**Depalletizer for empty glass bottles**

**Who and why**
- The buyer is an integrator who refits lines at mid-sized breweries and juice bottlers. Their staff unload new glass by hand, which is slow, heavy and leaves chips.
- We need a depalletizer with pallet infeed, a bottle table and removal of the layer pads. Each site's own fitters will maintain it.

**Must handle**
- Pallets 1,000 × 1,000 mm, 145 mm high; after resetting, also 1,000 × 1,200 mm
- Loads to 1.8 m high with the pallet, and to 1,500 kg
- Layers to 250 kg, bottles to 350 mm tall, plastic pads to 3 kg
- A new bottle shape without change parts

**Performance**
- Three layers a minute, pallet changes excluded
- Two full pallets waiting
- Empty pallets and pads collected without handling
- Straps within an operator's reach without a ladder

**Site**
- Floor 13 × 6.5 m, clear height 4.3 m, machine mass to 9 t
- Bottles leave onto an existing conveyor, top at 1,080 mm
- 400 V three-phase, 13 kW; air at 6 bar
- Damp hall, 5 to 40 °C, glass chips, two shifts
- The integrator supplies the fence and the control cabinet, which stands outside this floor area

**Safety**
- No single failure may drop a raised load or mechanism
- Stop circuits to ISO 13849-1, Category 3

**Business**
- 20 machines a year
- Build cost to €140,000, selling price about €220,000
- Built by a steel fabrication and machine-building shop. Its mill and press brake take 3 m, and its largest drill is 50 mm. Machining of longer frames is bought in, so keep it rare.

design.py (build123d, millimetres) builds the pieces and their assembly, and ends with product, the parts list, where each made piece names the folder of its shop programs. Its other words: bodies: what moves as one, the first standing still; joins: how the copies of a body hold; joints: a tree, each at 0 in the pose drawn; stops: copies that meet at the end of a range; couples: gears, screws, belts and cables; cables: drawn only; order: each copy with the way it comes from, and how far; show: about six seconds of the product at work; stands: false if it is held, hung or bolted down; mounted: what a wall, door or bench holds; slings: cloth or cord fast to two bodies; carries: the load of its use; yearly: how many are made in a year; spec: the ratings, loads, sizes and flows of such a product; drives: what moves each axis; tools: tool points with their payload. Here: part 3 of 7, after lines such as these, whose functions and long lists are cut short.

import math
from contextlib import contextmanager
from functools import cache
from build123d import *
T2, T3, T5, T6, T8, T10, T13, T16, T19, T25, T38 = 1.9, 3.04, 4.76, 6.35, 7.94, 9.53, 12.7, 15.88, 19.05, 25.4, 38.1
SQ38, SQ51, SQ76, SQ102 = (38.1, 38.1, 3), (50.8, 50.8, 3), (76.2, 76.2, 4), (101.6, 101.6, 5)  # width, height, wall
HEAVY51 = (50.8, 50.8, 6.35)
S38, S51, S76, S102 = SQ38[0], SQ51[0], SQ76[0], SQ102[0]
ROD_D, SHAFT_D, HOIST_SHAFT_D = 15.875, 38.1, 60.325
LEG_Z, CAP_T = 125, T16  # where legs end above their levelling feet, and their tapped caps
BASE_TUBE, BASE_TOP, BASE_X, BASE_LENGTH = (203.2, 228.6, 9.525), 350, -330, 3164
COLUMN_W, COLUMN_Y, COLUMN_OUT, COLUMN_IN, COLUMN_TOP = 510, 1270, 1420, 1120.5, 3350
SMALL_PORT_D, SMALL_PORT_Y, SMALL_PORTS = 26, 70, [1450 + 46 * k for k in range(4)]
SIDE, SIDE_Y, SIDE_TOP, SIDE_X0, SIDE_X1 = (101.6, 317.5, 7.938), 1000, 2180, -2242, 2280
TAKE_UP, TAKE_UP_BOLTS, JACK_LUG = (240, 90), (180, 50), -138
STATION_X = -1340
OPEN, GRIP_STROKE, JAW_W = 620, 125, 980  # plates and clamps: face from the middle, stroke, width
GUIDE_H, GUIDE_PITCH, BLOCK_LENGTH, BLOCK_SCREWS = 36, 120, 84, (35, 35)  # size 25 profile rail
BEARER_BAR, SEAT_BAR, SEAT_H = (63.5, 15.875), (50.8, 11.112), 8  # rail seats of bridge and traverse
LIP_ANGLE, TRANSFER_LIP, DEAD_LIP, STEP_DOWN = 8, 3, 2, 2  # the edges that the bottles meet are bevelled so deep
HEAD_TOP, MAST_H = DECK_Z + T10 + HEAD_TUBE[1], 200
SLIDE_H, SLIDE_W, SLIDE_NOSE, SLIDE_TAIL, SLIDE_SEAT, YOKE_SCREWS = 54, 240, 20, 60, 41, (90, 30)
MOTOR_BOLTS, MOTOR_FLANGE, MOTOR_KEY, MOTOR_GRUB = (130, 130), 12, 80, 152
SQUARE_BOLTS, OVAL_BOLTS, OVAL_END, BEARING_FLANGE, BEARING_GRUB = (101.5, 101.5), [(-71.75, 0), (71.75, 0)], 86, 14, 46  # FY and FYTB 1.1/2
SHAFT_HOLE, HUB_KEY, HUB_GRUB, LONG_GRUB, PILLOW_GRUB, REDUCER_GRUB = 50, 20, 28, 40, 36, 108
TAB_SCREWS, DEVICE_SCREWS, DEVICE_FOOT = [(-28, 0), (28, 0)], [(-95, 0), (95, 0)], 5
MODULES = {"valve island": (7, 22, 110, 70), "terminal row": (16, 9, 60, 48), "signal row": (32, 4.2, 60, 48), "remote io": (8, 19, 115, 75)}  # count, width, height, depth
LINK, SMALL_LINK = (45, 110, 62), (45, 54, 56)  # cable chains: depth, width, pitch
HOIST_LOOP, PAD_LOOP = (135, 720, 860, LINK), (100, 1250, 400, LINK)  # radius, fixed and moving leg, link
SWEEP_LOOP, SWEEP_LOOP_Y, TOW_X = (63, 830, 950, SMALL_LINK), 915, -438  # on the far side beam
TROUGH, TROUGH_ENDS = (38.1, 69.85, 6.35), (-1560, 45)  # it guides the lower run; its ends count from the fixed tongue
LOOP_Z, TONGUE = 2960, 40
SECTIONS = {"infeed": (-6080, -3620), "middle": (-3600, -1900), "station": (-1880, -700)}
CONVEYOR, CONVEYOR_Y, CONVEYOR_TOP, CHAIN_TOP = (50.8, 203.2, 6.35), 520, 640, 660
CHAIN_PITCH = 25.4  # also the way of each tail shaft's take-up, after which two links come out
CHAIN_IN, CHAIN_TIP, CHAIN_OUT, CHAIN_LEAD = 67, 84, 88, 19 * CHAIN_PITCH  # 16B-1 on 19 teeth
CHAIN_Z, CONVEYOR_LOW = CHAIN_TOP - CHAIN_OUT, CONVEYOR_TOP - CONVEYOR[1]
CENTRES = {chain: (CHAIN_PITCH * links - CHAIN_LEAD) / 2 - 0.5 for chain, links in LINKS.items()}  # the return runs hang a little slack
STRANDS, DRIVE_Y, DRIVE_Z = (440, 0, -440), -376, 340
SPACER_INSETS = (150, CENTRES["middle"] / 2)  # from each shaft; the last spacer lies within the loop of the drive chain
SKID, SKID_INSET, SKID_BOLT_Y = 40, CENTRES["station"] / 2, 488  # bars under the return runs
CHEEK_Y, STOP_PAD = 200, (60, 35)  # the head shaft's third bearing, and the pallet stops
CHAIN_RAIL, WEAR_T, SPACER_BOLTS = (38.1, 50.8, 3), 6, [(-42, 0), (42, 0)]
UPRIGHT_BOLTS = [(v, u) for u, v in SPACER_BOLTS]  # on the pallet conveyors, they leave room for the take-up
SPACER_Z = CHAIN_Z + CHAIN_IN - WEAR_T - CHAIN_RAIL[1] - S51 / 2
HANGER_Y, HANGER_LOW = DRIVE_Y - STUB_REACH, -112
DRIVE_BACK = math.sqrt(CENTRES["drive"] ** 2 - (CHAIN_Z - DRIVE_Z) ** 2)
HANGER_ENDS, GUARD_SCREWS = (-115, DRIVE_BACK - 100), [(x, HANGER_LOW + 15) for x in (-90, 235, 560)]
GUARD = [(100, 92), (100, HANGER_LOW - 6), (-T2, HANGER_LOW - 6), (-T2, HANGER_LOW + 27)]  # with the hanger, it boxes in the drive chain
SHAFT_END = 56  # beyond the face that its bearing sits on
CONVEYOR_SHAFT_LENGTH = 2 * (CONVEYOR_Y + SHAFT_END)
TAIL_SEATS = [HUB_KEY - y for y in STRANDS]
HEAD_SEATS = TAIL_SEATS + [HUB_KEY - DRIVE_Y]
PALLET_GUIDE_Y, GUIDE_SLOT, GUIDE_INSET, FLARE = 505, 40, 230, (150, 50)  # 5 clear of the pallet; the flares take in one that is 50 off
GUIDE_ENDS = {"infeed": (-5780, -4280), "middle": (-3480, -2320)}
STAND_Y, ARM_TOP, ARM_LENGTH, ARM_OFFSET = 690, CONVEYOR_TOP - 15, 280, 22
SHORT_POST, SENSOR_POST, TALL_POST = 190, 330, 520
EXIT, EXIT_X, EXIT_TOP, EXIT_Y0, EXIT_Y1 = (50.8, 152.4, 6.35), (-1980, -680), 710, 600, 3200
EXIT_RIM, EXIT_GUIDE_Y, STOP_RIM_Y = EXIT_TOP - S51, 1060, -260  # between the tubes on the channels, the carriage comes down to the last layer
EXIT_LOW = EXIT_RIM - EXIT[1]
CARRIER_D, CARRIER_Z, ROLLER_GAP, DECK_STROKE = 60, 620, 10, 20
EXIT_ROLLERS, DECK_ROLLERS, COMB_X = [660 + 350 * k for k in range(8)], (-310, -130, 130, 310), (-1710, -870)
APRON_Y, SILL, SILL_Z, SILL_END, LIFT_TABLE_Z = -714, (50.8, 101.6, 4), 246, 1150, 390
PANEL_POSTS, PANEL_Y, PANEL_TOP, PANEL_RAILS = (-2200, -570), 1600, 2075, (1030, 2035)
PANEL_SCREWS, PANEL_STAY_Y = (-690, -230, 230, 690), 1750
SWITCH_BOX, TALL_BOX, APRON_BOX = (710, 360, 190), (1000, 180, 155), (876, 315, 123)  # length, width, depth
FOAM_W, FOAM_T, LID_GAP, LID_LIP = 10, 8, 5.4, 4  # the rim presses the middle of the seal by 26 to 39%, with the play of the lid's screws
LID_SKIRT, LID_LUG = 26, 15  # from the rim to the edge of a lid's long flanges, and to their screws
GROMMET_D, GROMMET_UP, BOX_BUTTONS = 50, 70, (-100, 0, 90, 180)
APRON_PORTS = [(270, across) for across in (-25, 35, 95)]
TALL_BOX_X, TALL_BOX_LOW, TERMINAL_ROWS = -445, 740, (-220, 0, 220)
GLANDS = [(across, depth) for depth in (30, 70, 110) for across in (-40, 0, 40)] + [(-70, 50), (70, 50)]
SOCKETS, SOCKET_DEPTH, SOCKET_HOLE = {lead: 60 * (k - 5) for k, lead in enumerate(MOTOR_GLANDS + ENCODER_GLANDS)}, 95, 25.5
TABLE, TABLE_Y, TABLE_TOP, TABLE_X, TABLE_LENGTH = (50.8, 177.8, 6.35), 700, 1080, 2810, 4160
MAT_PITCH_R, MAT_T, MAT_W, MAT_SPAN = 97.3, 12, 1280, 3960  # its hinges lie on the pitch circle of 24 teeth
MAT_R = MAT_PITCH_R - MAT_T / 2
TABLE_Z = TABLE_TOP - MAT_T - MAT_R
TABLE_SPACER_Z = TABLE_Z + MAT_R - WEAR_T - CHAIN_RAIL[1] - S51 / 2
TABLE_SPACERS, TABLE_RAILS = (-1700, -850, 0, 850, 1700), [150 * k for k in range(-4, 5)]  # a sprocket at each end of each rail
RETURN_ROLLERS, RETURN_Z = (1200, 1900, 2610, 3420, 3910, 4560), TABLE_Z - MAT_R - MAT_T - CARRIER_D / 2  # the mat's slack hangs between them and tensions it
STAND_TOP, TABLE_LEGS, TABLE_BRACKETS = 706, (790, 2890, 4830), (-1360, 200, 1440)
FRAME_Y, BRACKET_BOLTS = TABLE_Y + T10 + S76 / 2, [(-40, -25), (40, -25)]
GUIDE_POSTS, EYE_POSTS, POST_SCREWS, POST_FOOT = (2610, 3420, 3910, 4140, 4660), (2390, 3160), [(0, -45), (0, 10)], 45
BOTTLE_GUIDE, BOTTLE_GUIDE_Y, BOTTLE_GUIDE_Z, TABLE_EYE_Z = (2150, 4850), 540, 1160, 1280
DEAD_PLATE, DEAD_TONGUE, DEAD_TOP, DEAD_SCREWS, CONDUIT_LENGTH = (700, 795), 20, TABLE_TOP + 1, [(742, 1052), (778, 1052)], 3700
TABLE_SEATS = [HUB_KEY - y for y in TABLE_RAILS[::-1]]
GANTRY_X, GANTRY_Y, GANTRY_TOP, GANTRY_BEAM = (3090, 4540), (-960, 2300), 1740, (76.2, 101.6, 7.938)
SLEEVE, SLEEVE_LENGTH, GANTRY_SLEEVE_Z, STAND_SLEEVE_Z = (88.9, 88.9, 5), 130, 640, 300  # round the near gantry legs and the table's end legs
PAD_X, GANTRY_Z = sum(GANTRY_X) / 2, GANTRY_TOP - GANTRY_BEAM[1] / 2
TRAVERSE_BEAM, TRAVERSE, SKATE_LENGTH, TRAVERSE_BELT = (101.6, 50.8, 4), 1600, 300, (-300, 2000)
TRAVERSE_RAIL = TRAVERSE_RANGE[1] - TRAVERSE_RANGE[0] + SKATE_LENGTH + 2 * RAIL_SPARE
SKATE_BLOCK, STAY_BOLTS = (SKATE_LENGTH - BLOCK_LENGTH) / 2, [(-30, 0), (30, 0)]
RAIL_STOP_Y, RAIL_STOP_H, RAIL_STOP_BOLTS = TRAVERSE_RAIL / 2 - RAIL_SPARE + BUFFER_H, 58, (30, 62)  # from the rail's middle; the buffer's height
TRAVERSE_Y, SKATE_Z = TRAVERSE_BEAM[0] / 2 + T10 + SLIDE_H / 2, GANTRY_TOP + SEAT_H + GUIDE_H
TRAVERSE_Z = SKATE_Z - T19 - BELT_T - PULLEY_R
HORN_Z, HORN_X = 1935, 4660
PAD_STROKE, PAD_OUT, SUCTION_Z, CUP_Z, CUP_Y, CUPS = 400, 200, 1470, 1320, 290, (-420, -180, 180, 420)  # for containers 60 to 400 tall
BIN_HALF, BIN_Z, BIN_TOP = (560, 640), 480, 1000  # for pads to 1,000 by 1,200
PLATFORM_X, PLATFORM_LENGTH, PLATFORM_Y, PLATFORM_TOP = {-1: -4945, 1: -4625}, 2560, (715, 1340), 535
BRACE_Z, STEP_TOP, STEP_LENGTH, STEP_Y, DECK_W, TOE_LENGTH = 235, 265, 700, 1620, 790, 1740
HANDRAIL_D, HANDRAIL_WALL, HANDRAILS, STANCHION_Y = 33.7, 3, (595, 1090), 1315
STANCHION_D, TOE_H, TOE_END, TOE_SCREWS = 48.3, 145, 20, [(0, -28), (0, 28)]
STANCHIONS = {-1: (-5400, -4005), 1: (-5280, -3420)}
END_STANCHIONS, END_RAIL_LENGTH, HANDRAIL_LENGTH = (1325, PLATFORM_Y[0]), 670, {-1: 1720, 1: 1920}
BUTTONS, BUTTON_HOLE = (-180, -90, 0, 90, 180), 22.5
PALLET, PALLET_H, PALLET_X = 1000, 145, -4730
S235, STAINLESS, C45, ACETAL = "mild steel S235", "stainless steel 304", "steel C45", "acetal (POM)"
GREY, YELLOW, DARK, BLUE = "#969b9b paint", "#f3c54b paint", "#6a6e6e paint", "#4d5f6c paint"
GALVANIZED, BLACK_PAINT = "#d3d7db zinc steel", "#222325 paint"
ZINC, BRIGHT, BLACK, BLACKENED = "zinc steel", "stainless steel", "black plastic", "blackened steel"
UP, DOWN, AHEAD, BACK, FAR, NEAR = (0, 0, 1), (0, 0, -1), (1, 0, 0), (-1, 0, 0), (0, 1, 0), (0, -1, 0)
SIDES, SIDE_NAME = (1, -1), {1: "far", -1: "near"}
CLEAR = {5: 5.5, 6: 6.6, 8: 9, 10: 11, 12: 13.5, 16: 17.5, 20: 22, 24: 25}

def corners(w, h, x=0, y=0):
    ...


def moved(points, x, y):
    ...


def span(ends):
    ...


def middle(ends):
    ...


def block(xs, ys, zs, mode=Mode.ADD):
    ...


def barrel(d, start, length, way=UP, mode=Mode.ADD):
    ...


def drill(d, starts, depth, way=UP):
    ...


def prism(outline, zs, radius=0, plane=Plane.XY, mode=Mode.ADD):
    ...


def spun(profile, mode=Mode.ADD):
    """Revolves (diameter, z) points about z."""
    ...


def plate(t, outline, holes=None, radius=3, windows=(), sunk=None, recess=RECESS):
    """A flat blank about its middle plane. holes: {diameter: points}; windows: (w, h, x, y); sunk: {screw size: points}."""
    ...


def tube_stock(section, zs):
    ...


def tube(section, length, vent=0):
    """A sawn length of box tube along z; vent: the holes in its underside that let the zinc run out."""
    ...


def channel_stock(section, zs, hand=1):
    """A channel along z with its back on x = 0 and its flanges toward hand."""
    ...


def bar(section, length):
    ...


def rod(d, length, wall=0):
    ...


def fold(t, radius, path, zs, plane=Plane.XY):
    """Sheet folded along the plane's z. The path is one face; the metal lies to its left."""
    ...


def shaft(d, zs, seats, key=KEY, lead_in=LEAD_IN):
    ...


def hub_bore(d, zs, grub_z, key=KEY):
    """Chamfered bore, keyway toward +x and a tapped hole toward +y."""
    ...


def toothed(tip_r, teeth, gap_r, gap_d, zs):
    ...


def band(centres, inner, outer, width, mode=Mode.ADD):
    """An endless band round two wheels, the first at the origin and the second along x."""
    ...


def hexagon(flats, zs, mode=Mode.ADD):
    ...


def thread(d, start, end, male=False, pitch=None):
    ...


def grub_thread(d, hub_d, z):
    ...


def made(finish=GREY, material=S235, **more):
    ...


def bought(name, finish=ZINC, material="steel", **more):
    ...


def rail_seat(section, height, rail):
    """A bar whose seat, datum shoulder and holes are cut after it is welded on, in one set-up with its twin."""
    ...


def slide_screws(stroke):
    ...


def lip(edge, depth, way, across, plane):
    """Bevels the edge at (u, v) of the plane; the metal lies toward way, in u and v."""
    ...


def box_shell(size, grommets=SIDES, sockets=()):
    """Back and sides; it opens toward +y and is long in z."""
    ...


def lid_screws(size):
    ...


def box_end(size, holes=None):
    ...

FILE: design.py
def box_lid(size, buttons=(), ports=()):
    """It is long in x, and is folded down and screwed on all four sides."""
    length, w, depth = size
    half, wide, top = length / 2 + T2, w / 2 + T10 + T2, depth + LID_GAP + T2
    with BuildPart() as part:
        fold(T2, 2, [(half, depth - 32), (half, top), (-half, top), (-half, depth - 32)], (-w / 2, w / 2))
        fold(T2, 2, [(depth - LID_SKIRT, -wide), (top, -wide), (top, wide), (depth - LID_SKIRT, wide)], (6 - length / 2, length / 2 - 6), Plane.YZ)
        drill(CLEAR[5], [(-half, y, z) for z, y in lid_screws(size)], 2 * half, AHEAD)
        drill(CLEAR[5], [(0, depth - LID_LUG, -wide)], 2 * wide)
        for x in buttons:
            drill(BUTTON_HOLE, [(x, top, 0)], T2, NEAR)
        for x, across in ports:
            drill(SMALL_PORT_D, [(x, top, across)], T2, NEAR)
    return part.part


@made()
def make_lid_lug():
    return plate(T10, corners(22, 40), {5: [(0, 0)]})


def lid_seal(size):
    """Drawn as bought, before the box's rim presses it."""
    length, w = size[0] - 4, size[1] + 2 * LID_LIP
    with BuildPart() as part:
        prism(corners(length, w), (-FOAM_T, 0))
        prism(corners(length - 2 * FOAM_W, w - 2 * FOAM_W), (-FOAM_T, 0), mode=Mode.SUBTRACT)
    return part.part


@bought("self-adhesive foam seal 10 x 8, 2110 long", "black rubber", "foam")
def make_switch_box_seal():
    return lid_seal(SWITCH_BOX)


@bought("self-adhesive foam seal 10 x 8, 2330 long", "black rubber", "foam")
def make_terminal_box_seal():
    return lid_seal(TALL_BOX)


@bought("self-adhesive foam seal 10 x 8, 2350 long", "black rubber", "foam")
def make_apron_box_seal():
    return lid_seal(APRON_BOX)


@bought("weld-on earth stud M6 with nut and ring lug", material=S235)
def make_earth_stud():
    with BuildPart() as part:
        barrel(16, (0, 0, 0), 10)
        barrel(6, (0, 0, 10), 9)
        hexagon(10, (10, 15))
        barrel(8, (0, 0, 8), 26, AHEAD)
    return part.part


@made()
def make_switch_box():
    return box_shell(SWITCH_BOX)


@made()
def make_switch_box_end():
    return box_end(SWITCH_BOX)


@made(YELLOW)
def make_valve_box_lid():
    return box_lid(SWITCH_BOX)


@made(YELLOW)
def make_button_box_lid():
    return box_lid(SWITCH_BOX, BOX_BUTTONS)


@made()
def make_terminal_box():
    return box_shell(TALL_BOX, SIDES[:1], SOCKETS.values())


@made()
def make_terminal_box_end():
    return box_end(TALL_BOX, {20: GLANDS})


@made()
def make_terminal_box_lid():
    return box_lid(TALL_BOX)


@made()
def make_box_post():
    return tube(SQ51, TALL_BOX_LOW + TALL_BOX[0] - BASE_TOP)


@bought("cable gland M20 x 1.5", BLACK, "PA6 V0", threads=[thread(20, (0, 0, 0), (0, 0, -9), True, 1.5)])
def make_cable_gland():
    """Drawn open; its insert closes on the cable"""
    with BuildPart() as part:
        spun([(0, -9), (20, -9), (20, 0), (23, 0), (23, 22), (18, 28), (0, 28)])
        hexagon(24, (0, 6))
        Hole(14.2 / 2)
    return part.part


def panel_socket():
    with BuildPart() as part:
        spun([(0, -30), (22, -30), (22, -12), (25, -12), (25, 0), (32, 0), (32, 4), (23, 4), (23, 24), (19, 24), (19, 8), (0, 8)])
        block((-1.5, 1.5), (8, 10), (8, 22))  # key
    return part.part


SOCKET_THREAD = [thread(25, (0, 0, 0), (0, 0, -12), True, 1.5)]


@bought("screened M23 panel connector, keyed, 630 V 30 A, with earth, brake and signal contacts", "steel", "brass", grams=90, threads=SOCKET_THREAD)
def make_motor_connector():
    return panel_socket()


@bought("screened M23 panel connector, keyed, 12 signal contacts", "steel", "brass", grams=80, threads=SOCKET_THREAD)
def make_encoder_connector():
    return panel_socket()


@bought("earthing lock nut M25 x 1.5", "steel", "brass", threads=[thread(25, (0, 0, 0), (0, 0, 5), pitch=1.5)])
def make_connector_nut():
    with BuildPart() as part:
        hexagon(30, (0, 5))
        Hole(12.5)
    return part.part


@made()
def make_apron_box():
    return box_shell(APRON_BOX)


@made()
def make_apron_box_end():
    return box_end(APRON_BOX)


@made()
def make_apron_box_lid():
    return box_lid(APRON_BOX, ports=APRON_PORTS)


@bought("membrane grommet 50", "black rubber", "rubber")
def make_grommet():
    """Drawn without the membrane that the leads pierce"""
    with BuildPart() as part:
        spun([(GROMMET_D - 6, -5), (GROMMET_D, -5), (GROMMET_D, 0), (GROMMET_D + 10, 0), (GROMMET_D + 6, 4), (GROMMET_D - 6, 4)])
    return part.part


@made()
def make_sensor_tab():
    return plate(T6, corners(76, 30), {5: TAB_SCREWS})


@made()
def make_device_bar():
    return plate(T6, corners(215, 30), {5: DEVICE_SCREWS})


def on_foot(screws, width):
    """The foot by which a bought device is screwed on."""
    block((screws[0][0] - 8, screws[1][0] + 8), (-width / 2, width / 2), (0, DEVICE_FOOT))
    drill(CLEAR[5], [(x, y, 0) for x, y in screws], DEVICE_FOOT)


@bought("inductive switch 40 x 40 with turnable head, range 20, 24 V, M12 plug", "#3fb5ad plastic", "PBT-GF30", grams=160)
def make_proximity_switch():
    with BuildPart() as part:
        on_foot(TAB_SCREWS, 24)
        prism(corners(40, 100), (4, 42), 4)
        barrel(12, (0, -50, 22), 16, NEAR)
    return part.part


@bought("pressure switch 0 to 10 bar, 24 V, M12 plug", "#3fb5ad plastic", "PBT-GF30", grams=180)
def make_pressure_switch():
    with BuildPart() as part:
        add(make_proximity_switch())
        barrel(12, (0, 50, 22), 16, FAR)
    return part.part


@bought("diffuse photo-eye 24 V, M12 plug", "#23272c plastic", "ABS", grams=70)
def make_stop_eye():
    with BuildPart() as part:
        on_foot(TAB_SCREWS, 24)
        prism(corners(30, 60, 0, -10), (4, 34), 4)
        barrel(12, (0, -40, 15), 14, NEAR)
    return part.part


EJECTOR_PORTS = (0, 30)  # air, and the plug of the vacuum switch


@bought("vacuum ejector with filter and vacuum switch, 24 V, 6 bar", "#2f63b5 plastic", "PA6", grams=450)
def make_ejector():
    with BuildPart() as part:
        on_foot(TAB_SCREWS, 24)
        prism(corners(40, 120), (4, 75), 4)
        barrel(28, (0, 60, 40), 45, FAR)
        for y in EJECTOR_PORTS:
            barrel(12, (0, y, 75), 10)
    return part.part


def modules(count, width, height, depth):
    """A row of like modules on a rail."""
    with BuildPart() as part:
        on_foot(DEVICE_SCREWS, 35)
        with Locations((0, 0, 4 + depth / 2)):
            with GridLocations(width + 1, 0, count, 1):
                Box(width, height, depth)
    return part.part


@bought("valve island, six 5/2 or 5/3 valves with regulators, inputs and bus node, 24 V 12 W, 6 bar", "#b9bec4 plastic", "aluminium", grams=1700)
def make_valve_island():
    return modules(*MODULES["valve island"])


@bought("terminal blocks 10 mm2, 57 A, on a 35 rail, with earth terminals", "#8a8f98 plastic", "PA6 V0", grams=500)
def make_terminal_row():
    return modules(*MODULES["terminal row"])


@bought("terminal blocks 2.5 mm2, 24 A, on a 35 rail, with screen clamps", "#8a8f98 plastic", "PA6 V0", grams=450)
def make_signal_row():
    return modules(*MODULES["signal row"])


@bought("modular heavy-duty connector in a surface housing, keyed, with 70 A, 16 A and screened bus modules", "#9ea3a8 paint", "aluminium", grams=900)
def make_cabinet_connector():
    with BuildPart() as part:
        on_foot(DEVICE_SCREWS, 35)
        prism(corners(160, 60), (4, 75), 6)
        block((-28, 72), (-22, 22), (60, 75), Mode.SUBTRACT)
        barrel(42, (-55, 0, 75), 20)
    return part.part


@bought("remote I/O station with two-channel safety inputs, 24 V 8 W", "#30343a plastic", "PC V0", grams=650)
def make_remote_io():
    return modules(*MODULES["remote io"])


@bought("air service unit G1/2: dump valve 24 V, filter, regulator, pressure switch", "#b9bec4 plastic", "aluminium", grams=1900)
def make_air_unit():
    with BuildPart() as part:
        add(modules(3, 52, 60, 62))
        barrel(44, (0, -30, 35), 100, NEAR)
        barrel(36, (0, 30, 35), 50, FAR)
        barrel(40, (0, 0, 66), 16)
        barrel(24, (53, -30, 35), 45, NEAR)  # coupling for the plant's air
        block((-68, -38), (30, 65), (20, 50))  # coil and plug
    return part.part


def cable_chain(radius, fixed, moving, link):
    """The bend lies about the origin and its legs hang toward -y, the fixed one at -x. Each leg ends in a screwed tongue."""
    depth, width, pitch = link
    outer, bent = radius + depth / 2, int(math.pi * radius / pitch)

    def run(half, across, mode):
        with BuildSketch() as side:
            Circle(radius + half)
            Circle(radius - half, mode=Mode.SUBTRACT)
            Rectangle(4 * radius, 2 * radius, align=(Align.CENTER, Align.MAX), mode=Mode.SUBTRACT)
            for x, length in ((-radius, fixed), (radius, moving)):
                with Locations((x, -length / 2)):
                    Rectangle(2 * half, length)
        extrude(side.sketch, across / 2, both=True, mode=mode)

    with BuildPart() as part:
        run(depth / 2, width, Mode.ADD)
        run(depth / 2 - 5, width - 20, Mode.SUBTRACT)
        links = [Pos(x, -pitch * (k + 0.5)) for x, length in ((-radius, fixed), (radius, moving)) for k in range(int(length // pitch))]
        with Locations(*links, *[Rot(0, 0, 180 * (k + 0.5) / bent) * Pos(radius, 0) for k in range(bent)]):
            Box(depth + 10, pitch / 2, width - 30, mode=Mode.SUBTRACT)
            Cylinder(6, width, mode=Mode.SUBTRACT)
        for s, length in ((-1, fixed), (1, moving)):
            block((s * outer, s * (outer - DEVICE_FOOT)), (-length - 2 * TONGUE, -length), (5 - width / 2, width / 2 - 5))
            drill(CLEAR[5], [(s * outer, y - length - TONGUE, 0) for y, _ in TAB_SCREWS], DEVICE_FOOT, (-s, 0, 0))
    return part.part


@bought("cable chain 35 x 34, radius 63, self-supporting to 2 m, with end brackets", BLACK, "PA6", grams=2200)
def make_sweep_cable_chain():
    return cable_chain(*SWEEP_LOOP)


@made(YELLOW)
def make_chain_trough():
    with BuildPart() as part:
        channel_stock(TROUGH, TROUGH_ENDS)
        drill(5, [(0, 0, z) for z, _ in TAB_SCREWS], TROUGH[2], AHEAD)
    return part.part


@made(YELLOW)
def make_tow_arm():
    """It stands on the head and reaches over the moving end of the sweep's cable chain."""
    top = SIDE_TOP + 2 * (T6 + SWEEP_LOOP[0]) + SMALL_LINK[0] - HEAD_TOP
    return plate(T10, [(-130, 0), (-60, 0), (-60, top), (20, top), (20, top + 25), (-95, top + 25)])


@bought("cable chain 35 x 90, radius 135, with end brackets", BLACK, "PA6", grams=3200)
def make_hoist_cable_chain():
    return cable_chain(*HOIST_LOOP)


@bought("cable chain 35 x 90, radius 100, with end brackets", BLACK, "PA6", grams=3100)
def make_pad_cable_chain():
    return cable_chain(*PAD_LOOP)


@made()
def make_chain_standoff():
    return tube(SQ38, 110)


@made(YELLOW)
def make_chain_arm():
    return tube(SQ51, COLUMN_Y + 55 - SIDE_Y)


@made(BRIGHT, STAINLESS)
def make_short_post():
    return rod(ROD_D, SHORT_POST)


@made(BRIGHT, STAINLESS)
def make_sensor_post():
    return rod(ROD_D, SENSOR_POST)


@made(BRIGHT, STAINLESS)
def make_tall_post():
    return rod(ROD_D, TALL_POST)


@made()
def make_post_foot():
    return plate(T16, corners(50, 50), {16: [(0, 0)]}, 6)


@made(BRIGHT, STAINLESS)
def make_clamp_arm():
    return rod(ROD_D, ARM_LENGTH)


@bought("cross clamp for two 5/8 inch rods, with star knob", BLACK, "PA6-GF30")
def make_cross_clamp():
    with BuildPart() as part:
        prism(corners(ARM_OFFSET + 32, 32, ARM_OFFSET / 2), (-20, 20), 5)
        barrel(12, (-16, 0, 0), 14, BACK)
        barrel(52, (-30, 0, 0), 16, BACK)
        drill(ROD_D, [(0, 0, -20)], 40)
        drill(ROD_D, [(ARM_OFFSET, -16, 0)], 32, FAR)
    return part.part


@bought("round reflector 84 on a rod clip", BLACK, "ABS")
def make_reflector():
    with BuildPart() as part:
        spun([(ROD_D, -25), (28, -25), (28, 0), (90, 0), (90, 10), (0, 10), (0, 0), (ROD_D, 0)])
    return part.part


@bought("retro-reflective photo-eye 24 V, M12 plug, on a rod clip", "#23272c plastic", "ABS", grams=90)
def make_photo_eye():
    with BuildPart() as part:
        prism(corners(28, 60, 0, -10), (-25, 35), 4)
        drill(ROD_D, [(0, 0, -25)], 25)
        barrel(12, (0, -40, 15), 14, NEAR)
    return part.part


@bought("laser distance sensor 24 V, M12 plug, on a rod clip", "#23272c plastic", "ABS", grams=140)
def make_layer_finder():
    with BuildPart() as part:
        prism(corners(70, 32, 19), (-35, 35), 4)
        drill(ROD_D, [(0, 0, -35)], 70)
        barrel(12, (35, 0, 35), 14)
    return part.part


def push_button(head, height):
    with BuildPart() as part:
        spun([(0, -45), (22, -45), (22, 0), (30, 0), (30, 8), (24, 8), (24, height - 10), (head, height - 10), (head, height - 3), (head - 6, height), (0, height)])
    return part.part


BUTTON_THREAD = [thread(22, (0, 0, 0), (0, 0, -45), True, 1.5)]


@bought("lit push button 22, 24 V", "#1d6b3c plastic", "PC V0", grams=40, threads=BUTTON_THREAD)
def make_green_button():
    return push_button(28, 20)


@bought("push button 22, 24 V", BLACK, "PC V0", grams=40, threads=BUTTON_THREAD)
def make_black_button():
    return push_button(28, 20)


@bought("emergency stop button 22, two break contacts, 24 V", "#b3201c plastic", "PC V0", grams=70, threads=BUTTON_THREAD)
def make_stop_button():
    return push_button(42, 32)


@bought("emergency stop station, two break contacts, 24 V, M12 plugs", "#b3201c plastic", "PC V0", grams=220)
def make_stop_station():
    with BuildPart() as part:
        on_foot(TAB_SCREWS, 24)
        prism(corners(40, 80), (4, 44), 4)
        barrel(24, (0, 40, 24), 20, FAR)
        barrel(40, (0, 60, 24), 10, FAR)
        for s in SIDES:
            barrel(12, (s * 9, -40, 22), 14, NEAR)
    return part.part


@bought("ring nut M22 x 1.5", BLACK, "PA6", threads=[thread(22, (0, 0, 0), (0, 0, 8), pitch=1.5)])
def make_button_nut():
    with BuildPart() as part:
        hexagon(30, (0, 8))
        Hole(11)
    return part.part


# ------------------------------------------------------------------------ pallet conveyors


def shafts_of(section):
    return [middle(SECTIONS[section]) + e * CENTRES[section] / 2 for e in (-1, 1)]


def inside_shafts(section, insets):
    return sorted({round(x + e * inset, 3) for x, e in zip(shafts_of(section), SIDES) for inset in insets})


def spacers_of(section):
    return inside_shafts(section, SPACER_INSETS[:1] if section == "station" else SPACER_INSETS)


def conveyor_side(section):
    """A folded channel, symmetric along its length, so that it serves on both sides. The chains pull the head bearings against the ends of their slots."""
    (w, h, t), centre, level = CONVEYOR, middle(SECTIONS[section]), CONVEYOR_TOP - CONVEYOR[1] / 2
    with BuildPart() as part:
        fold(t, 9, [(w, h / 2), (0, h / 2), (0, -h / 2), (w, -h / 2)], [x - centre for x in SECTIONS[section]])
        with BuildSketch(Plane.ZY):
            with Locations(*[(e * (CENTRES[section] + CHAIN_PITCH) / 2, CHAIN_Z - level) for e in SIDES]):
                SlotCenterToCenter(CHAIN_PITCH, SHAFT_HOLE)
                with Locations(*OVAL_BOLTS):
                    SlotCenterToCenter(CHAIN_PITCH, CLEAR[12])
        extrude(amount=-t, mode=Mode.SUBTRACT)
        drill(CLEAR[10], [(0, SPACER_Z + v - level, x - centre) for x in spacers_of(section) for _, v in UPRIGHT_BOLTS], t, AHEAD)
        drill(CLEAR[8], [(CONVEYOR_Y - SKID_BOLT_Y, -h / 2, x - centre) for x in inside_shafts(section, [SKID_INSET])], t, FAR)
    return part.part


@made()
def make_infeed_side():
    return conveyor_side("infeed")


@made()
def make_middle_side():
    return conveyor_side("middle")


@made()
def make_station_side():
    return conveyor_side("station")


def rail_length(section):
    return span(SECTIONS[section]) - 430


@made()
def make_infeed_rail():
    return tube(CHAIN_RAIL, rail_length("infeed"))


@made()
def make_middle_rail():
    return tube(CHAIN_RAIL, rail_length("middle"))


@made()
def make_station_rail():
    return tube(CHAIN_RAIL, rail_length("station"))


def wear_profile(length):
    w, h = CHAIN_RAIL[0] / 2, CHAIN_RAIL[1] / 2
    with BuildPart() as part:
        block((-w - 3, w + 3), (h - 18, h + WEAR_T), (-length / 2, length / 2))
        block((-w, w), (-h, h), (-length / 2, length / 2), Mode.SUBTRACT)
    return part.part


@bought("clip-on wear profile 38, UHMW-PE, 2030 long", BLACK, "HDPE")
def make_infeed_wear_strip():
    return wear_profile(rail_length("infeed"))


@bought("clip-on wear profile 38, UHMW-PE, 1270 long", BLACK, "HDPE")
def make_middle_wear_strip():
    return wear_profile(rail_length("middle"))


@bought("clip-on wear profile 38, UHMW-PE, 750 long", BLACK, "HDPE")
def make_station_wear_strip():
    return wear_profile(rail_length("station"))


def roller_chain(centres):
    """Drawn as a band with a groove for the teeth"""
    with BuildPart() as part:
        band(centres, CHAIN_IN, CHAIN_OUT, 30)
        band(centres, CHAIN_IN - 1, CHAIN_TIP, 17, Mode.SUBTRACT)
    return part.part


@bought("roller chain 16B-1, straight plates, 194 links", BLACKENED, grams=14000)
def make_infeed_chain():
    return roller_chain(CENTRES["infeed"])


@bought("roller chain 16B-1, straight plates, 134 links", BLACKENED, grams=9200)
def make_middle_chain():
    return roller_chain(CENTRES["middle"])


@bought("roller chain 16B-1, straight plates, 94 links", BLACKENED, grams=6400)
def make_station_chain():
    return roller_chain(CENTRES["station"])


@bought("roller chain 16B-1, 82 links", BLACKENED, grams=5700)
def make_drive_chain():
    return roller_chain(CENTRES["drive"])


@bought("sprocket 16B-1, 19 hardened teeth, finished bore", BLACKENED, threads=grub_thread(SHAFT_D, 64, HUB_GRUB))
def make_sprocket():
    with BuildPart() as part:
        toothed(CHAIN_TIP, 19, 79, 20, (-8, 8))
        barrel(64, (0, 0, 8), 40)
        hub_bore(SHAFT_D, (-8, 48), HUB_GRUB)
    return part.part


@made("steel", C45)
def make_head_shaft():
    return shaft(SHAFT_D, (-CONVEYOR_SHAFT_LENGTH / 2, CONVEYOR_SHAFT_LENGTH / 2), HEAD_SEATS)


@made("steel", C45)
def make_tail_shaft():
    return shaft(SHAFT_D, (-CONVEYOR_SHAFT_LENGTH / 2, CONVEYOR_SHAFT_LENGTH / 2), TAIL_SEATS)


@made()
def make_conveyor_spacer():
    return tube(HEAVY51, 2 * (CONVEYOR_Y - CONVEYOR[2] - T13))


@made()
def make_spacer_end():
    return plate(T13, corners(116, 60), {10: SPACER_BOLTS, 14: [(0, 0)]})


@made()
def make_conveyor_leg():
    return tube(SILL, CONVEYOR_LOW - LEG_Z - CAP_T)


@made()
def make_conveyor_leg_cap():
    return plate(CAP_T, corners(*SILL[:2]), {16: [(0, 0)]}, 6)


@made()
def make_motor_hanger():
    """It hangs under two spacers, close beside the drive chain. The motor slides in its slots to tension that chain."""
    (rear, front), top = HANGER_ENDS, SPACER_Z - S51 / 2 - DRIVE_Z
    with BuildPart() as part:
        add(plate(T13, [(rear, HANGER_LOW), (front, HANGER_LOW), (front, top), (-70, top), (rear, 95)], {6: GUARD_SCREWS},
                  windows=[(SKID + 16, SKID + 16, DRIVE_BACK - SKID_INSET, CONVEYOR_LOW + CONVEYOR[2] + SKID / 2 - DRIVE_Z)]))
        with BuildSketch():
            SlotCenterToCenter(26, SHAFT_HOLE)
            with Locations(*corners(*MOTOR_BOLTS)):
                SlotCenterToCenter(26, CLEAR[10])
        extrude(amount=T13, both=True, mode=Mode.SUBTRACT)
    return part.part


@made(DARK)
def make_chain_guard():
    with BuildPart() as part:
        fold(T2, 2, GUARD[::-1], HANGER_ENDS)
        drill(CLEAR[6], [(0, y, x) for x, y in GUARD_SCREWS], T2, BACK)
    return part.part


@made(DARK)
def make_chain_guard_end():
    (wide, top), low = GUARD[0], GUARD[1][1] + T2
    return plate(T2, [(T13 + 2, low), (wide - T2, low), (wide - T2, top), (T13 + 2, top)])


@made(BLACK, ACETAL)
def make_return_bar():
    with BuildPart() as part:
        Box(SKID, SKID, 2 * (SKID_BOLT_Y + 16))
        drill(8, [(0, -SKID / 2, s * SKID_BOLT_Y) for s in SIDES], SKID, FAR)
    return part.part


def cheek(crown):
    """It hooks under the last spacer and carries the head shaft beside the drive sprocket; the shaft comes in from below."""
    x, z = S51 / 2 - SPACER_INSETS[0], SPACER_Z - S51 / 2 - CHAIN_Z
    outline = [(x - S51, -65), (-25, -65), (-25, 25), (25, 25), (25, -35), (92, -35), (92, 28), *crown, (x + 30, 62), (x, z + S51), (x, z), (x - S51, z)]
    return plate(T10, outline, {CLEAR[12]: OVAL_BOLTS})


@made()
def make_bearing_cheek():
    return cheek([(50, 62)])


@made()
def make_pallet_stop():
    """The pallet creeps on until it stands square against two of these"""
    nose, top = STATION_X + PALLET / 2 + T10 - shafts_of("station")[1], CHAIN_OUT + STOP_PAD[1]
    return cheek([(nose + 40, top), (nose, top), (nose, 62)])


@made()
def make_pallet_stop_face():
    return plate(T10, corners(*STOP_PAD))


@made()
def make_guide_arm():
    return plate(T10, corners(60, STAND_Y + 25 - CONVEYOR_Y))


@made()
def make_guide_bracket():
    """Its outer hole is for pallets 1,200 wide."""
    return plate(T10, corners(60, 200, 0, 30), {10: [(0, 0), (0, 100)]})


def pallet_guide(length):
    half, straight = length / 2, length / 2 - FLARE[0]
    with BuildPart() as part:
        fold(T5, 5, [(0, 105), (0, 0), (65, 0)], (15 - straight, straight - 15))
        fold(T5, 5, [(-half, FLARE[1]), (-straight, 0), (straight, 0), (half, FLARE[1])], (20, 105), Plane.ZX)
        with BuildSketch(Plane.XZ):
            with Locations(*[(GUIDE_SLOT, s * (half - GUIDE_INSET)) for s in SIDES]):
                SlotCenterToCenter(12, CLEAR[10])
        extrude(amount=-T5, mode=Mode.SUBTRACT)
    return part.part


@made()
def make_pallet_guide():
    return pallet_guide(span(GUIDE_ENDS["middle"]))


@made()
def make_infeed_guide():
    return pallet_guide(span(GUIDE_ENDS["infeed"]))

@made(GALVANIZED)
def make_tread_plate():
    with BuildPart() as part:
        fold(T3, 3, [(160, 0), (160, 65), (-160, 65), (-160, 0)], [s * rail_length("infeed") / 2 for s in (-1, 1)])
    return part.part


# ------------------------------------------------------------------------ station and empty pallet exit


@made()
def make_sill():
    return tube(SILL, SILL_END - APRON_Y)


@made()
def make_sill_stub():
    return tube(SQ51, SILL_Z - SILL[1] / 2 - LEG_Z - CAP_T)


@made()
def make_sill_post():
    return tube(SQ51, EXIT_LOW - SILL_Z - SILL[1] / 2)


APRON_LEG_TOP = 330


@made()
def make_apron_leg():
    return tube(SQ51, APRON_LEG_TOP - LEG_Z - CAP_T)


DECK_FRONT = LIFT_TABLE_Z - SLIDE_NOSE


@made()
def make_deck_bearer():
    x, z = middle(COMB_X) - middle(EXIT_X), DECK_FRONT - SILL_Z
    half = [(span(EXIT_X) / 2, -42), (span(EXIT_X) / 2, 42), (200, z)]
    return plate(T13, half + [(-u, v) for u, v in half[::-1]], {8: [(x + v, z + u) for u, v in slide_screws(DECK_STROKE)]})


@made()
def make_apron():
    outline = [(-2035, 195), (-480, 195), (-480, EXIT_TOP), (-900, EXIT_TOP), (-900, 655), (-2035, 655)]
    return plate(T6, moved(outline, -STATION_X, -SILL_Z), radius=6, windows=[(150, 260, -800 - STATION_X, 500 - SILL_Z)])


def exit_side(y0, hand):
    """Its own z runs toward the viewer."""
    with BuildPart() as part:
        channel_stock(EXIT, (-EXIT_Y1 + EXIT_Y0, EXIT_Y0 - y0), hand)
        drill(CLEAR[8], [(0, CARRIER_Z + DECK_STROKE - EXIT_RIM + EXIT[1] / 2, EXIT_Y0 - y) for y in EXIT_ROLLERS], EXIT[2], (hand, 0, 0))
    return part.part


@made()
def make_exit_side():
    return exit_side(EXIT_Y0, -1)


@made()
def make_stop_beam():
    return exit_side(APRON_Y, 1)


@made()
def make_exit_guide():
    return tube(SQ51, EXIT_Y1 - EXIT_GUIDE_Y)


@made()
def make_stop_rim():
    return tube(SQ51, STOP_RIM_Y - APRON_Y)


@made()
def make_exit_leg():
    return tube(SQ51, EXIT_LOW - LEG_Z - CAP_T)


@made()
def make_exit_brace():
    return tube(SQ38, span(EXIT_X))


@made(YELLOW)
def make_deck_plate():
    return plate(T10, corners(span(COMB_X) + 50, 260), {CLEAR[8]: corners(*YOKE_SCREWS)}, 10)


@made(YELLOW)
def make_deck_comb():
    low = LIFT_TABLE_Z + T10 - CARRIER_Z
    half = [(340, low), (340, 20), (275, 20), (275, low + 75), (165, low + 75), (165, 20), (100, 20), (100, low + 25)]  # gaps for the stops and the middle chain
    return plate(T6, half + [(-y, z) for y, z in half[::-1]], {CLEAR[8]: [(y, 0) for y in DECK_ROLLERS]}, 6)


def roller_axle(length, motor=True):
    with BuildPart() as part:
        Cylinder(10, length)
        if motor:
            Cylinder(26, 300)
        for s in SIDES:
            drill(8, [(0, 0, s * length / 2)], 18, (0, 0, -s))
    return part.part


def roller_shell(length):
    half = length / 2 - ROLLER_GAP
    with BuildPart() as part:
        spun([(20.06, -half), (CARRIER_D, -half), (CARRIER_D, half), (20.06, half), (20.06, half - 20), (56, half - 20), (56, 20 - half), (20.06, 20 - half)])
    return part.part


def axle_threads(length):
    return [thread(8, (0, 0, s * length / 2), (0, 0, s * (length / 2 - 18))) for s in SIDES]


@bought("motor roller 60 x 840, 24 V 35 W", "steel", grams=1900, threads=axle_threads(span(COMB_X)))
def make_deck_roller_motor():
    return roller_axle(span(COMB_X))


@bought("motor roller 60 x 840, 24 V 35 W", GALVANIZED, grams=2600)
def make_deck_roller():
    return roller_shell(span(COMB_X))


@bought("motor roller 60 x 1300, 24 V 35 W", "steel", grams=2400, threads=axle_threads(span(EXIT_X)))
def make_exit_roller_motor():
    return roller_axle(span(EXIT_X))


@bought("motor roller 60 x 1300, 24 V 35 W", GALVANIZED, grams=3900)
def make_exit_roller():
    return roller_shell(span(EXIT_X))


@made(DARK)
def make_panel_post():
    return tube(SQ102, PANEL_TOP - LEG_Z - CAP_T)


@made(DARK)
def make_post_cap():
    return plate(CAP_T, corners(S102, S102), {16: [(0, 0)]}, 7.5)


@made(DARK)
def make_panel_rail():
    half = (span(PANEL_POSTS) - S102) / 2
    with BuildPart() as part:
        tube_stock(HEAVY51, (-half, half))
        drill(6, [(-S51 / 2, 0, x) for x in PANEL_SCREWS], HEAVY51[2], AHEAD)
    return part.part


@made(DARK)
def make_panel_stay():
    """It ties a post to the pallet exit, so that a push on the panel doesn't bend the post's foot"""
    post = PANEL_Y + S102 / 2 - PANEL_STAY_Y
    return plate(T10, [(-190, post), (25, post), (25, 55), (-25, 55), (-190, post + 25)], {CLEAR[10]: [(v, u) for u, v in STAY_BOLTS]})


BULGE, PANEL_HALF = [(0, 30), (-110, 330), (-110, 720), (0, span(PANEL_RAILS) - 30)], (span(PANEL_POSTS) - S102) / 2 - 2


@made(DARK)
def make_panel_end():
    return plate(T3, BULGE, radius=2)


@made(DARK)
def make_guard_panel():
    low, high = PANEL_RAILS
    with BuildPart() as part:
        fold(T2, 2, [(0, -30), *BULGE, (0, high - low + 30)], (-PANEL_HALF, PANEL_HALF))
        drill(CLEAR[6], [(0, z - low, x) for x in PANEL_SCREWS for z in PANEL_RAILS], T2, BACK)
    return part.part


@made(YELLOW)
def make_box_bracket():
    return plate(T10, [(0, 0), (-230, 0), (-270, -30), (-330, 110), (-365, 110), (-345, -20), (-480, -20), (-480, -115), (0, -115)], radius=6)


# ------------------------------------------------------------------------ bottle table


def table_side(s):
    """Its own z is the machine's X; the far one carries the motor."""
    def web(d, points):
        drill(d, [(0, z, x) for x, z in points], TABLE[2], (-s, 0, 0))

    with BuildPart() as part:
        channel_stock(TABLE, (-TABLE_LENGTH / 2, TABLE_LENGTH / 2), -s)
        web(SHAFT_HOLE, [(e * MAT_SPAN / 2, 0) for e in SIDES])
        web(CLEAR[12], corners(*SQUARE_BOLTS, -MAT_SPAN / 2))
        web(CLEAR[10 if s > 0 else 12], corners(*(MOTOR_BOLTS if s > 0 else SQUARE_BOLTS), MAT_SPAN / 2))
        web(CLEAR[10], [p for x in TABLE_SPACERS for p in moved(SPACER_BOLTS, x, TABLE_SPACER_Z - TABLE_Z)])
        web(CLEAR[10], [p for x in TABLE_BRACKETS for p in moved(BRACKET_BOLTS, x, 0)])
        web(6, [p for x in GUIDE_POSTS + EYE_POSTS for p in moved(POST_SCREWS, x - TABLE_X, 0)])
        web(6, moved(DEAD_SCREWS, -TABLE_X, -TABLE_Z))
    return part.part


@made(BRIGHT, STAINLESS)
def make_near_table_side():
    return table_side(-1)


@made(BRIGHT, STAINLESS)
def make_far_table_side():
    return table_side(1)


@made()
def make_table_spacer():
    return tube(SQ51, 2 * (TABLE_Y - TABLE[2] - T13))


@made()
def make_table_rail():
    return tube(CHAIN_RAIL, MAT_SPAN - 210)


@bought("clip-on wear profile 38, UHMW-PE, 3750 long", BLACK, "HDPE")
def make_table_wear_strip():
    return wear_profile(MAT_SPAN - 210)


@made(BRIGHT, STAINLESS)
def make_table_tail_shaft():
    return shaft(SHAFT_D, (-TABLE_Y - SHAFT_END, TABLE_Y + SHAFT_END), TABLE_SEATS)


TABLE_HEAD_SEATS = TABLE_SEATS + [-TABLE_Y - MOTOR_KEY]


@made(BRIGHT, STAINLESS)
def make_table_head_shaft():
    return shaft(SHAFT_D, (-TABLE_Y - 165, TABLE_Y + SHAFT_END), TABLE_HEAD_SEATS)


@bought("sprocket for modular belt, 24 teeth, finished bore", "white plastic", "PA6", threads=grub_thread(SHAFT_D, 70, HUB_GRUB))
def make_table_sprocket():
    with BuildPart() as part:
        toothed(MAT_R, 24, MAT_R, 14, (-14, 14))
        barrel(70, (0, 0, 14), 34)
        hub_bore(SHAFT_D, (-14, 48), HUB_GRUB)
    return part.part


@bought("flat-top mat chain of hinged links, pitch 25.4, 1280 wide", "#d9d9d2 plastic", ACETAL, grams=85000)
def make_table_belt():
    with BuildPart() as part:
        band(MAT_SPAN, MAT_R, MAT_R + MAT_T, MAT_W)
    return part.part


def dead_blank():
    half = TABLE_Y + T3
    with BuildPart() as part:
        fold(T3, 4, [(half, -38), (half, 0), (-half, 0), (-half, -38)], (0, span(DEAD_PLATE)))
        drill(CLEAR[6], [(-half, z - DEAD_TOP, x - DEAD_PLATE[0]) for x, z in DEAD_SCREWS], 2 * half, AHEAD)
        block((-MAT_W / 2, MAT_W / 2), (-T3, 0), (0, span(DEAD_PLATE) + DEAD_TONGUE))
    return part.part


@made(BRIGHT, STAINLESS)
def make_dead_plate():
    """Its tongue is bevelled from below, to lie close over the mat."""
    with BuildPart() as part:
        add(dead_blank())
        lip((0, 0), DEAD_LIP, (1, -1), MAT_W, Plane.ZY)
        lip((span(DEAD_PLATE) + DEAD_TONGUE, -T3), DEAD_LIP, (-1, 1), MAT_W / 2 + 10, Plane.ZY)
    return part.part


@made(BRIGHT, STAINLESS)
def make_dead_plate_beam():
    return tube(SQ38, 2 * (TABLE_Y - TABLE[0] - 3))


RETURN_LENGTH = 2 * (TABLE_Y - T6)


@bought("idle conveyor roller 60 x 1387, sealed bearings", "steel", grams=3400, threads=axle_threads(RETURN_LENGTH))
def make_return_axle():
    return roller_axle(RETURN_LENGTH, motor=False)


@bought("idle conveyor roller 60 x 1387, sealed bearings", BRIGHT, grams=4100)
def make_return_roller():
    return roller_shell(RETURN_LENGTH)


@made(BRIGHT, STAINLESS)
def make_return_hanger():
    top = TABLE_Z - TABLE[1] / 2 - RETURN_Z
    return plate(T6, [(-25, -28), (25, -28), (25, top), (-25, top)], {CLEAR[8]: [(0, 0)]})


@made()
def make_stand_rail():
    return tube(SQ76, span(TABLE_LEGS[::2]) + S76)


@made()
def make_stay_pad():
    return plate(T13, corners(110, 50), {10: STAY_BOLTS})


@made()
def make_stand_leg():
    return tube(SQ76, STAND_TOP - S76 - LEG_Z - CAP_T)


@made()
def make_leg_sleeve():
    return tube(SLEEVE, SLEEVE_LENGTH)


@made()
def make_stand_tie():
    return tube(SQ51, 2 * FRAME_Y - S76)


@made()
def make_table_bracket():
    return plate(T10, [(-70, STAND_TOP - 60 - TABLE_Z), (70, STAND_TOP - 60 - TABLE_Z), (70, 45), (-70, 45)], {CLEAR[10]: BRACKET_BOLTS}, 6)


@made(BRIGHT, STAINLESS)
def make_nut_plate():
    return plate(T13, corners(120, 40, 0, BRACKET_BOLTS[0][1]), {10: BRACKET_BOLTS})


@made(BRIGHT, STAINLESS)
def make_table_conduit():
    return rod(HANDRAIL_D, CONDUIT_LENGTH, HANDRAIL_WALL)


@made(BRIGHT, STAINLESS)
def make_post_bracket():
    return plate(T19, [(-22, -70), (22, -70), (22, POST_FOOT), (-22, POST_FOOT)], {CLEAR[6]: POST_SCREWS})


@made(BRIGHT, STAINLESS)
def make_guide_bar():
    return bar((T6, S76), span(BOTTLE_GUIDE))


@bought("clip-on side guide profile 90, UHMW-PE, 2700 long", "#383c47 plastic", "HDPE")
def make_bottle_guide():
    half = span(BOTTLE_GUIDE) / 2
    with BuildPart() as part:
        block((-T6 / 2, T6 / 2 + 10), (-45, 45), (-half, half))
        block((-T6 / 2, T6 / 2), (-S76 / 2, S76 / 2), (-half, half), Mode.SUBTRACT)
    return part.part


# ------------------------------------------------------------------------ pad remover

RAIL_Y = TRAVERSE_Y + TRAVERSE / 2


def gantry_beam(driven):
    """Its own z runs toward the viewer."""
    w, h, wall = GANTRY_BEAM
    with BuildPart() as part:
        tube_stock(GANTRY_BEAM, (-GANTRY_Y[1] - S76 / 2, -GANTRY_Y[0] + S76 / 2))
        drill(8, [(0, h / 2, s * (RAIL_STOP_Y + u) - RAIL_Y) for s in SIDES for u in RAIL_STOP_BOLTS], wall, NEAR)
        if driven:
            drill(SHAFT_HOLE, [(-w / 2, TRAVERSE_Z - GANTRY_Z, -TRAVERSE_BELT[1])], w, AHEAD)
            drill(8, [(-w / 2, z, -y) for y, z in corners(*TAKE_UP_BOLTS, TRAVERSE_BELT[0], TRAVERSE_Z - GANTRY_Z)], wall, AHEAD)
    return part.part


@made()
def make_gantry_beam():
    return gantry_beam(False)


@made()
def make_gantry_drive_beam():
    return gantry_beam(True)


@made()
def make_rail_seat():
    return rail_seat(SEAT_BAR, SEAT_H, TRAVERSE_RAIL)


@made()
def make_gantry_leg():
    return tube(SQ76, GANTRY_TOP - GANTRY_BEAM[1] - LEG_Z - CAP_T)


@made()
def make_gantry_header():
    return tube(GANTRY_BEAM, span(GANTRY_X) - S76)


@made()
def make_gantry_brace():
    return tube(SQ51, span(GANTRY_X) - S76)


@made()
def make_gantry_stay():
    reach = GANTRY_Y[0] + S76 / 2 + FRAME_Y
    return plate(T10, [(-32, reach), (32, reach), (55, 25), (-55, 25)], {CLEAR[10]: STAY_BOLTS})


@made()
def make_face_gusset():
    return plate(T5, [(0, 0), (0, -390), (S76, -390), (350, -GANTRY_BEAM[1]), (350, 0)])


@made()
def make_side_gusset():
    return plate(T5, [(0, 0), (0, -290), (15, -290), (290, -15), (290, 0)], radius=1)


@made()
def make_motor_pad():
    return plate(T16, corners(160, 160), {SHAFT_HOLE: [(0, 0)], 10: corners(*MOTOR_BOLTS)}, 8)


@made()
def make_chain_tray():
    with BuildPart() as part:
        fold(T3, 3, [(0, 45), (0, 0), (2 * (HORN_X - GANTRY_X[1]) - S76, 0), (2 * (HORN_X - GANTRY_X[1]) - S76, 45)], (-700, 700))
    return part.part


SKATE_SCREWS = [p for s in SIDES for p in corners(*BLOCK_SCREWS, 0, s * SKATE_BLOCK)]


@made(YELLOW)
def make_skate():
    """Its edges pass over the traverse's switches. It is drilled after welding, and shimmed level on its blocks"""
    return plate(T10, corners(240, SKATE_LENGTH, -30), {CLEAR[6]: SKATE_SCREWS}, 10)


@made(YELLOW)
def make_skate_striker():
    return plate(T10, corners(S51, 28, 0, 14), radius=1)


@made(YELLOW)
def make_traverse_beam():
    return tube(TRAVERSE_BEAM, span(GANTRY_X) + 60)


@made(YELLOW)
def make_horn():
    low = SKATE_Z + T10 + TRAVERSE_BEAM[1] - HORN_Z
    return plate(T10, [(-420, low), (-100, low), (-70, -12), (-70, T10), (70, T10), (70, 40), (-230, 40)])


@made(YELLOW)
def make_horn_shelf():
    return plate(T10, corners(130, 130), radius=1)


@made(YELLOW)
def make_cylinder_plate():
    return plate(T10, [(-185, -110), (0, -110), (0, 110), (-185, 110)], {8: slide_screws(GRIP_STROKE)}, 8)


@made(YELLOW)
def make_suction_plate():
    return plate(T6, corners(240, 2 * CUP_Y + 20), {CLEAR[8]: corners(*YOKE_SCREWS)}, 10)


@made(YELLOW)
def make_suction_tube():
    with BuildPart() as part:
        tube_stock(SQ38, (CUPS[0] - 30, CUPS[-1] + 30))
        drill(CLEAR[12], [(0, -S38 / 2, x) for x in CUPS], S38, FAR)
    return part.part


CUP_DROP = SUCTION_Z - T6 - S38 - CUP_Z


@bought("sprung suction stem M12, stroke 20", BRIGHT, grams=140, threads=[thread(12, (0, 0, 0), (0, 0, 58), True)])
def make_suction_stem():
    with BuildPart() as part:
        spun([(5, 70), (8, 70), (8, 58), (12, 58), (12, 0), (22, 0), (22, -8), (13, -8), (13, 24 - CUP_DROP), (14.5, 24 - CUP_DROP), (12, 18 - CUP_DROP), (5, 18 - CUP_DROP)])
    return part.part


@bought("bellows suction cup 50", "black rubber", "rubber NBR")
def make_suction_cup():
    with BuildPart() as part:
        spun([(12.5, 30), (24, 30), (24, 24), (44, 18), (28, 11), (50, 0), (45, 0), (21, 11), (21, 14), (5, 14), (5, 18), (12.5, 18)])
    return part.part


@made(DARK)
def make_bin_post():
    return tube(SQ51, BIN_TOP - LEG_Z - CAP_T)


@made(DARK)
def make_bin_rail():
    return tube(SQ38, 2 * BIN_HALF[0] - S51)


@made(DARK)
def make_bin_side_rail():
    return tube(SQ38, 2 * BIN_HALF[1] - S51)


@made(DARK)
def make_bin_tray():
    half = BIN_HALF[1] - S51 / 2 - 2
    with BuildPart() as part:
        fold(T3, 3, [(-half, 150), (-half, 0), (half, 0), (half, 150)], (-BIN_HALF[0] - 10, BIN_HALF[0] + 10))
    return part.part


# ------------------------------------------------------------------------ platforms

DECK_LOW = PLATFORM_TOP - T5 - S51


@made(GALVANIZED)
def make_platform_beam():
    return tube(SQ51, PLATFORM_LENGTH)


@made(GALVANIZED)
def make_platform_leg():
    return tube(SQ51, DECK_LOW - T6, vent=10)


@made(GALVANIZED)
def make_platform_tie():
    return tube(SQ38, span(PLATFORM_Y) - S51, vent=10)


@made(GALVANIZED)
def make_platform_brace():
    return tube(SQ38, (PLATFORM_LENGTH - 3 * S51) / 2, vent=10)


@made(GALVANIZED)
def make_platform_shoe():
    """The zinc drains through the hole under the leg; an M12 floor anchor goes through the one beside it"""
    return plate(T6, corners(70, 110, 0, 20), {12: [(0, 0)], 14: [(0, 52)]})


@made(GALVANIZED)
def make_stanchion_bearer():
    """It takes a stanchion's moment into the outer beam and the joist"""
    return tube(SQ51, span(PLATFORM_Y) / 2 - S51, vent=10)


@made(GALVANIZED)
def make_platform_deck():
    slots = [(24, 110, 50 * (i - 24), 140 * j + 5) for i in range(49) for j in (-2, -1, 0, 1)]
    return plate(T5, corners(PLATFORM_LENGTH, DECK_W), windows=slots)


@made(GALVANIZED)
def make_toe_board():
    spots = [TOE_END - TOE_LENGTH / 2 + x for x in (0, span(STANCHIONS[-1]))]
    return plate(T3, corners(TOE_LENGTH, TOE_H), {CLEAR[6]: [p for x in spots for p in moved(TOE_SCREWS, x, 0)]})


@made(GALVANIZED)
def make_toe_cleat():
    return plate(T16, corners(30, 90), {6: TOE_SCREWS})


@bought("ball stanchion 48.3 x 4 for two rails 33.7, weld-on base", GALVANIZED, S235)
def make_stanchion():
    with BuildPart() as part:
        prism(corners(70, 120, 0, 25), (0, 15), 15)
        barrel(STANCHION_D, (0, 0, 15), HANDRAILS[1] - 15)
        with Locations(*[(0, 0, z) for z in HANDRAILS]):
            Sphere(34, rotation=(0, 0, 90))
        drill(40.3, [(0, 0, 0)], HANDRAILS[0] - 40)
        drill(40.3, [(0, 0, HANDRAILS[0] + 40)], span(HANDRAILS) - 80)
        drill(12, [(0, 0, 0)], HANDRAILS[1])
        drill(HANDRAIL_D + 0.1, [(-40, 0, z) for z in HANDRAILS], 80, AHEAD)
    return part.part


@made(GALVANIZED)
def make_near_handrail():
    return rod(HANDRAIL_D, HANDRAIL_LENGTH[-1], HANDRAIL_WALL)


@made(GALVANIZED)
def make_far_handrail():
    return rod(HANDRAIL_D, HANDRAIL_LENGTH[1], HANDRAIL_WALL)


@made(GALVANIZED)
def make_end_handrail():
    return rod(HANDRAIL_D, END_RAIL_LENGTH, HANDRAIL_WALL)


@made(GALVANIZED)
def make_step_leg():
    return tube(SQ51, STEP_TOP - T5 - S51 - T6, vent=10)


@made(GALVANIZED)
def make_step_beam():
    return tube(SQ51, STEP_LENGTH)


@made(GALVANIZED)
def make_step_tread():
    return plate(T5, corners(STEP_LENGTH, STEP_Y - PLATFORM_Y[1]), windows=[(8, 170, 100 * (k - 2.5), 0) for k in range(6)])
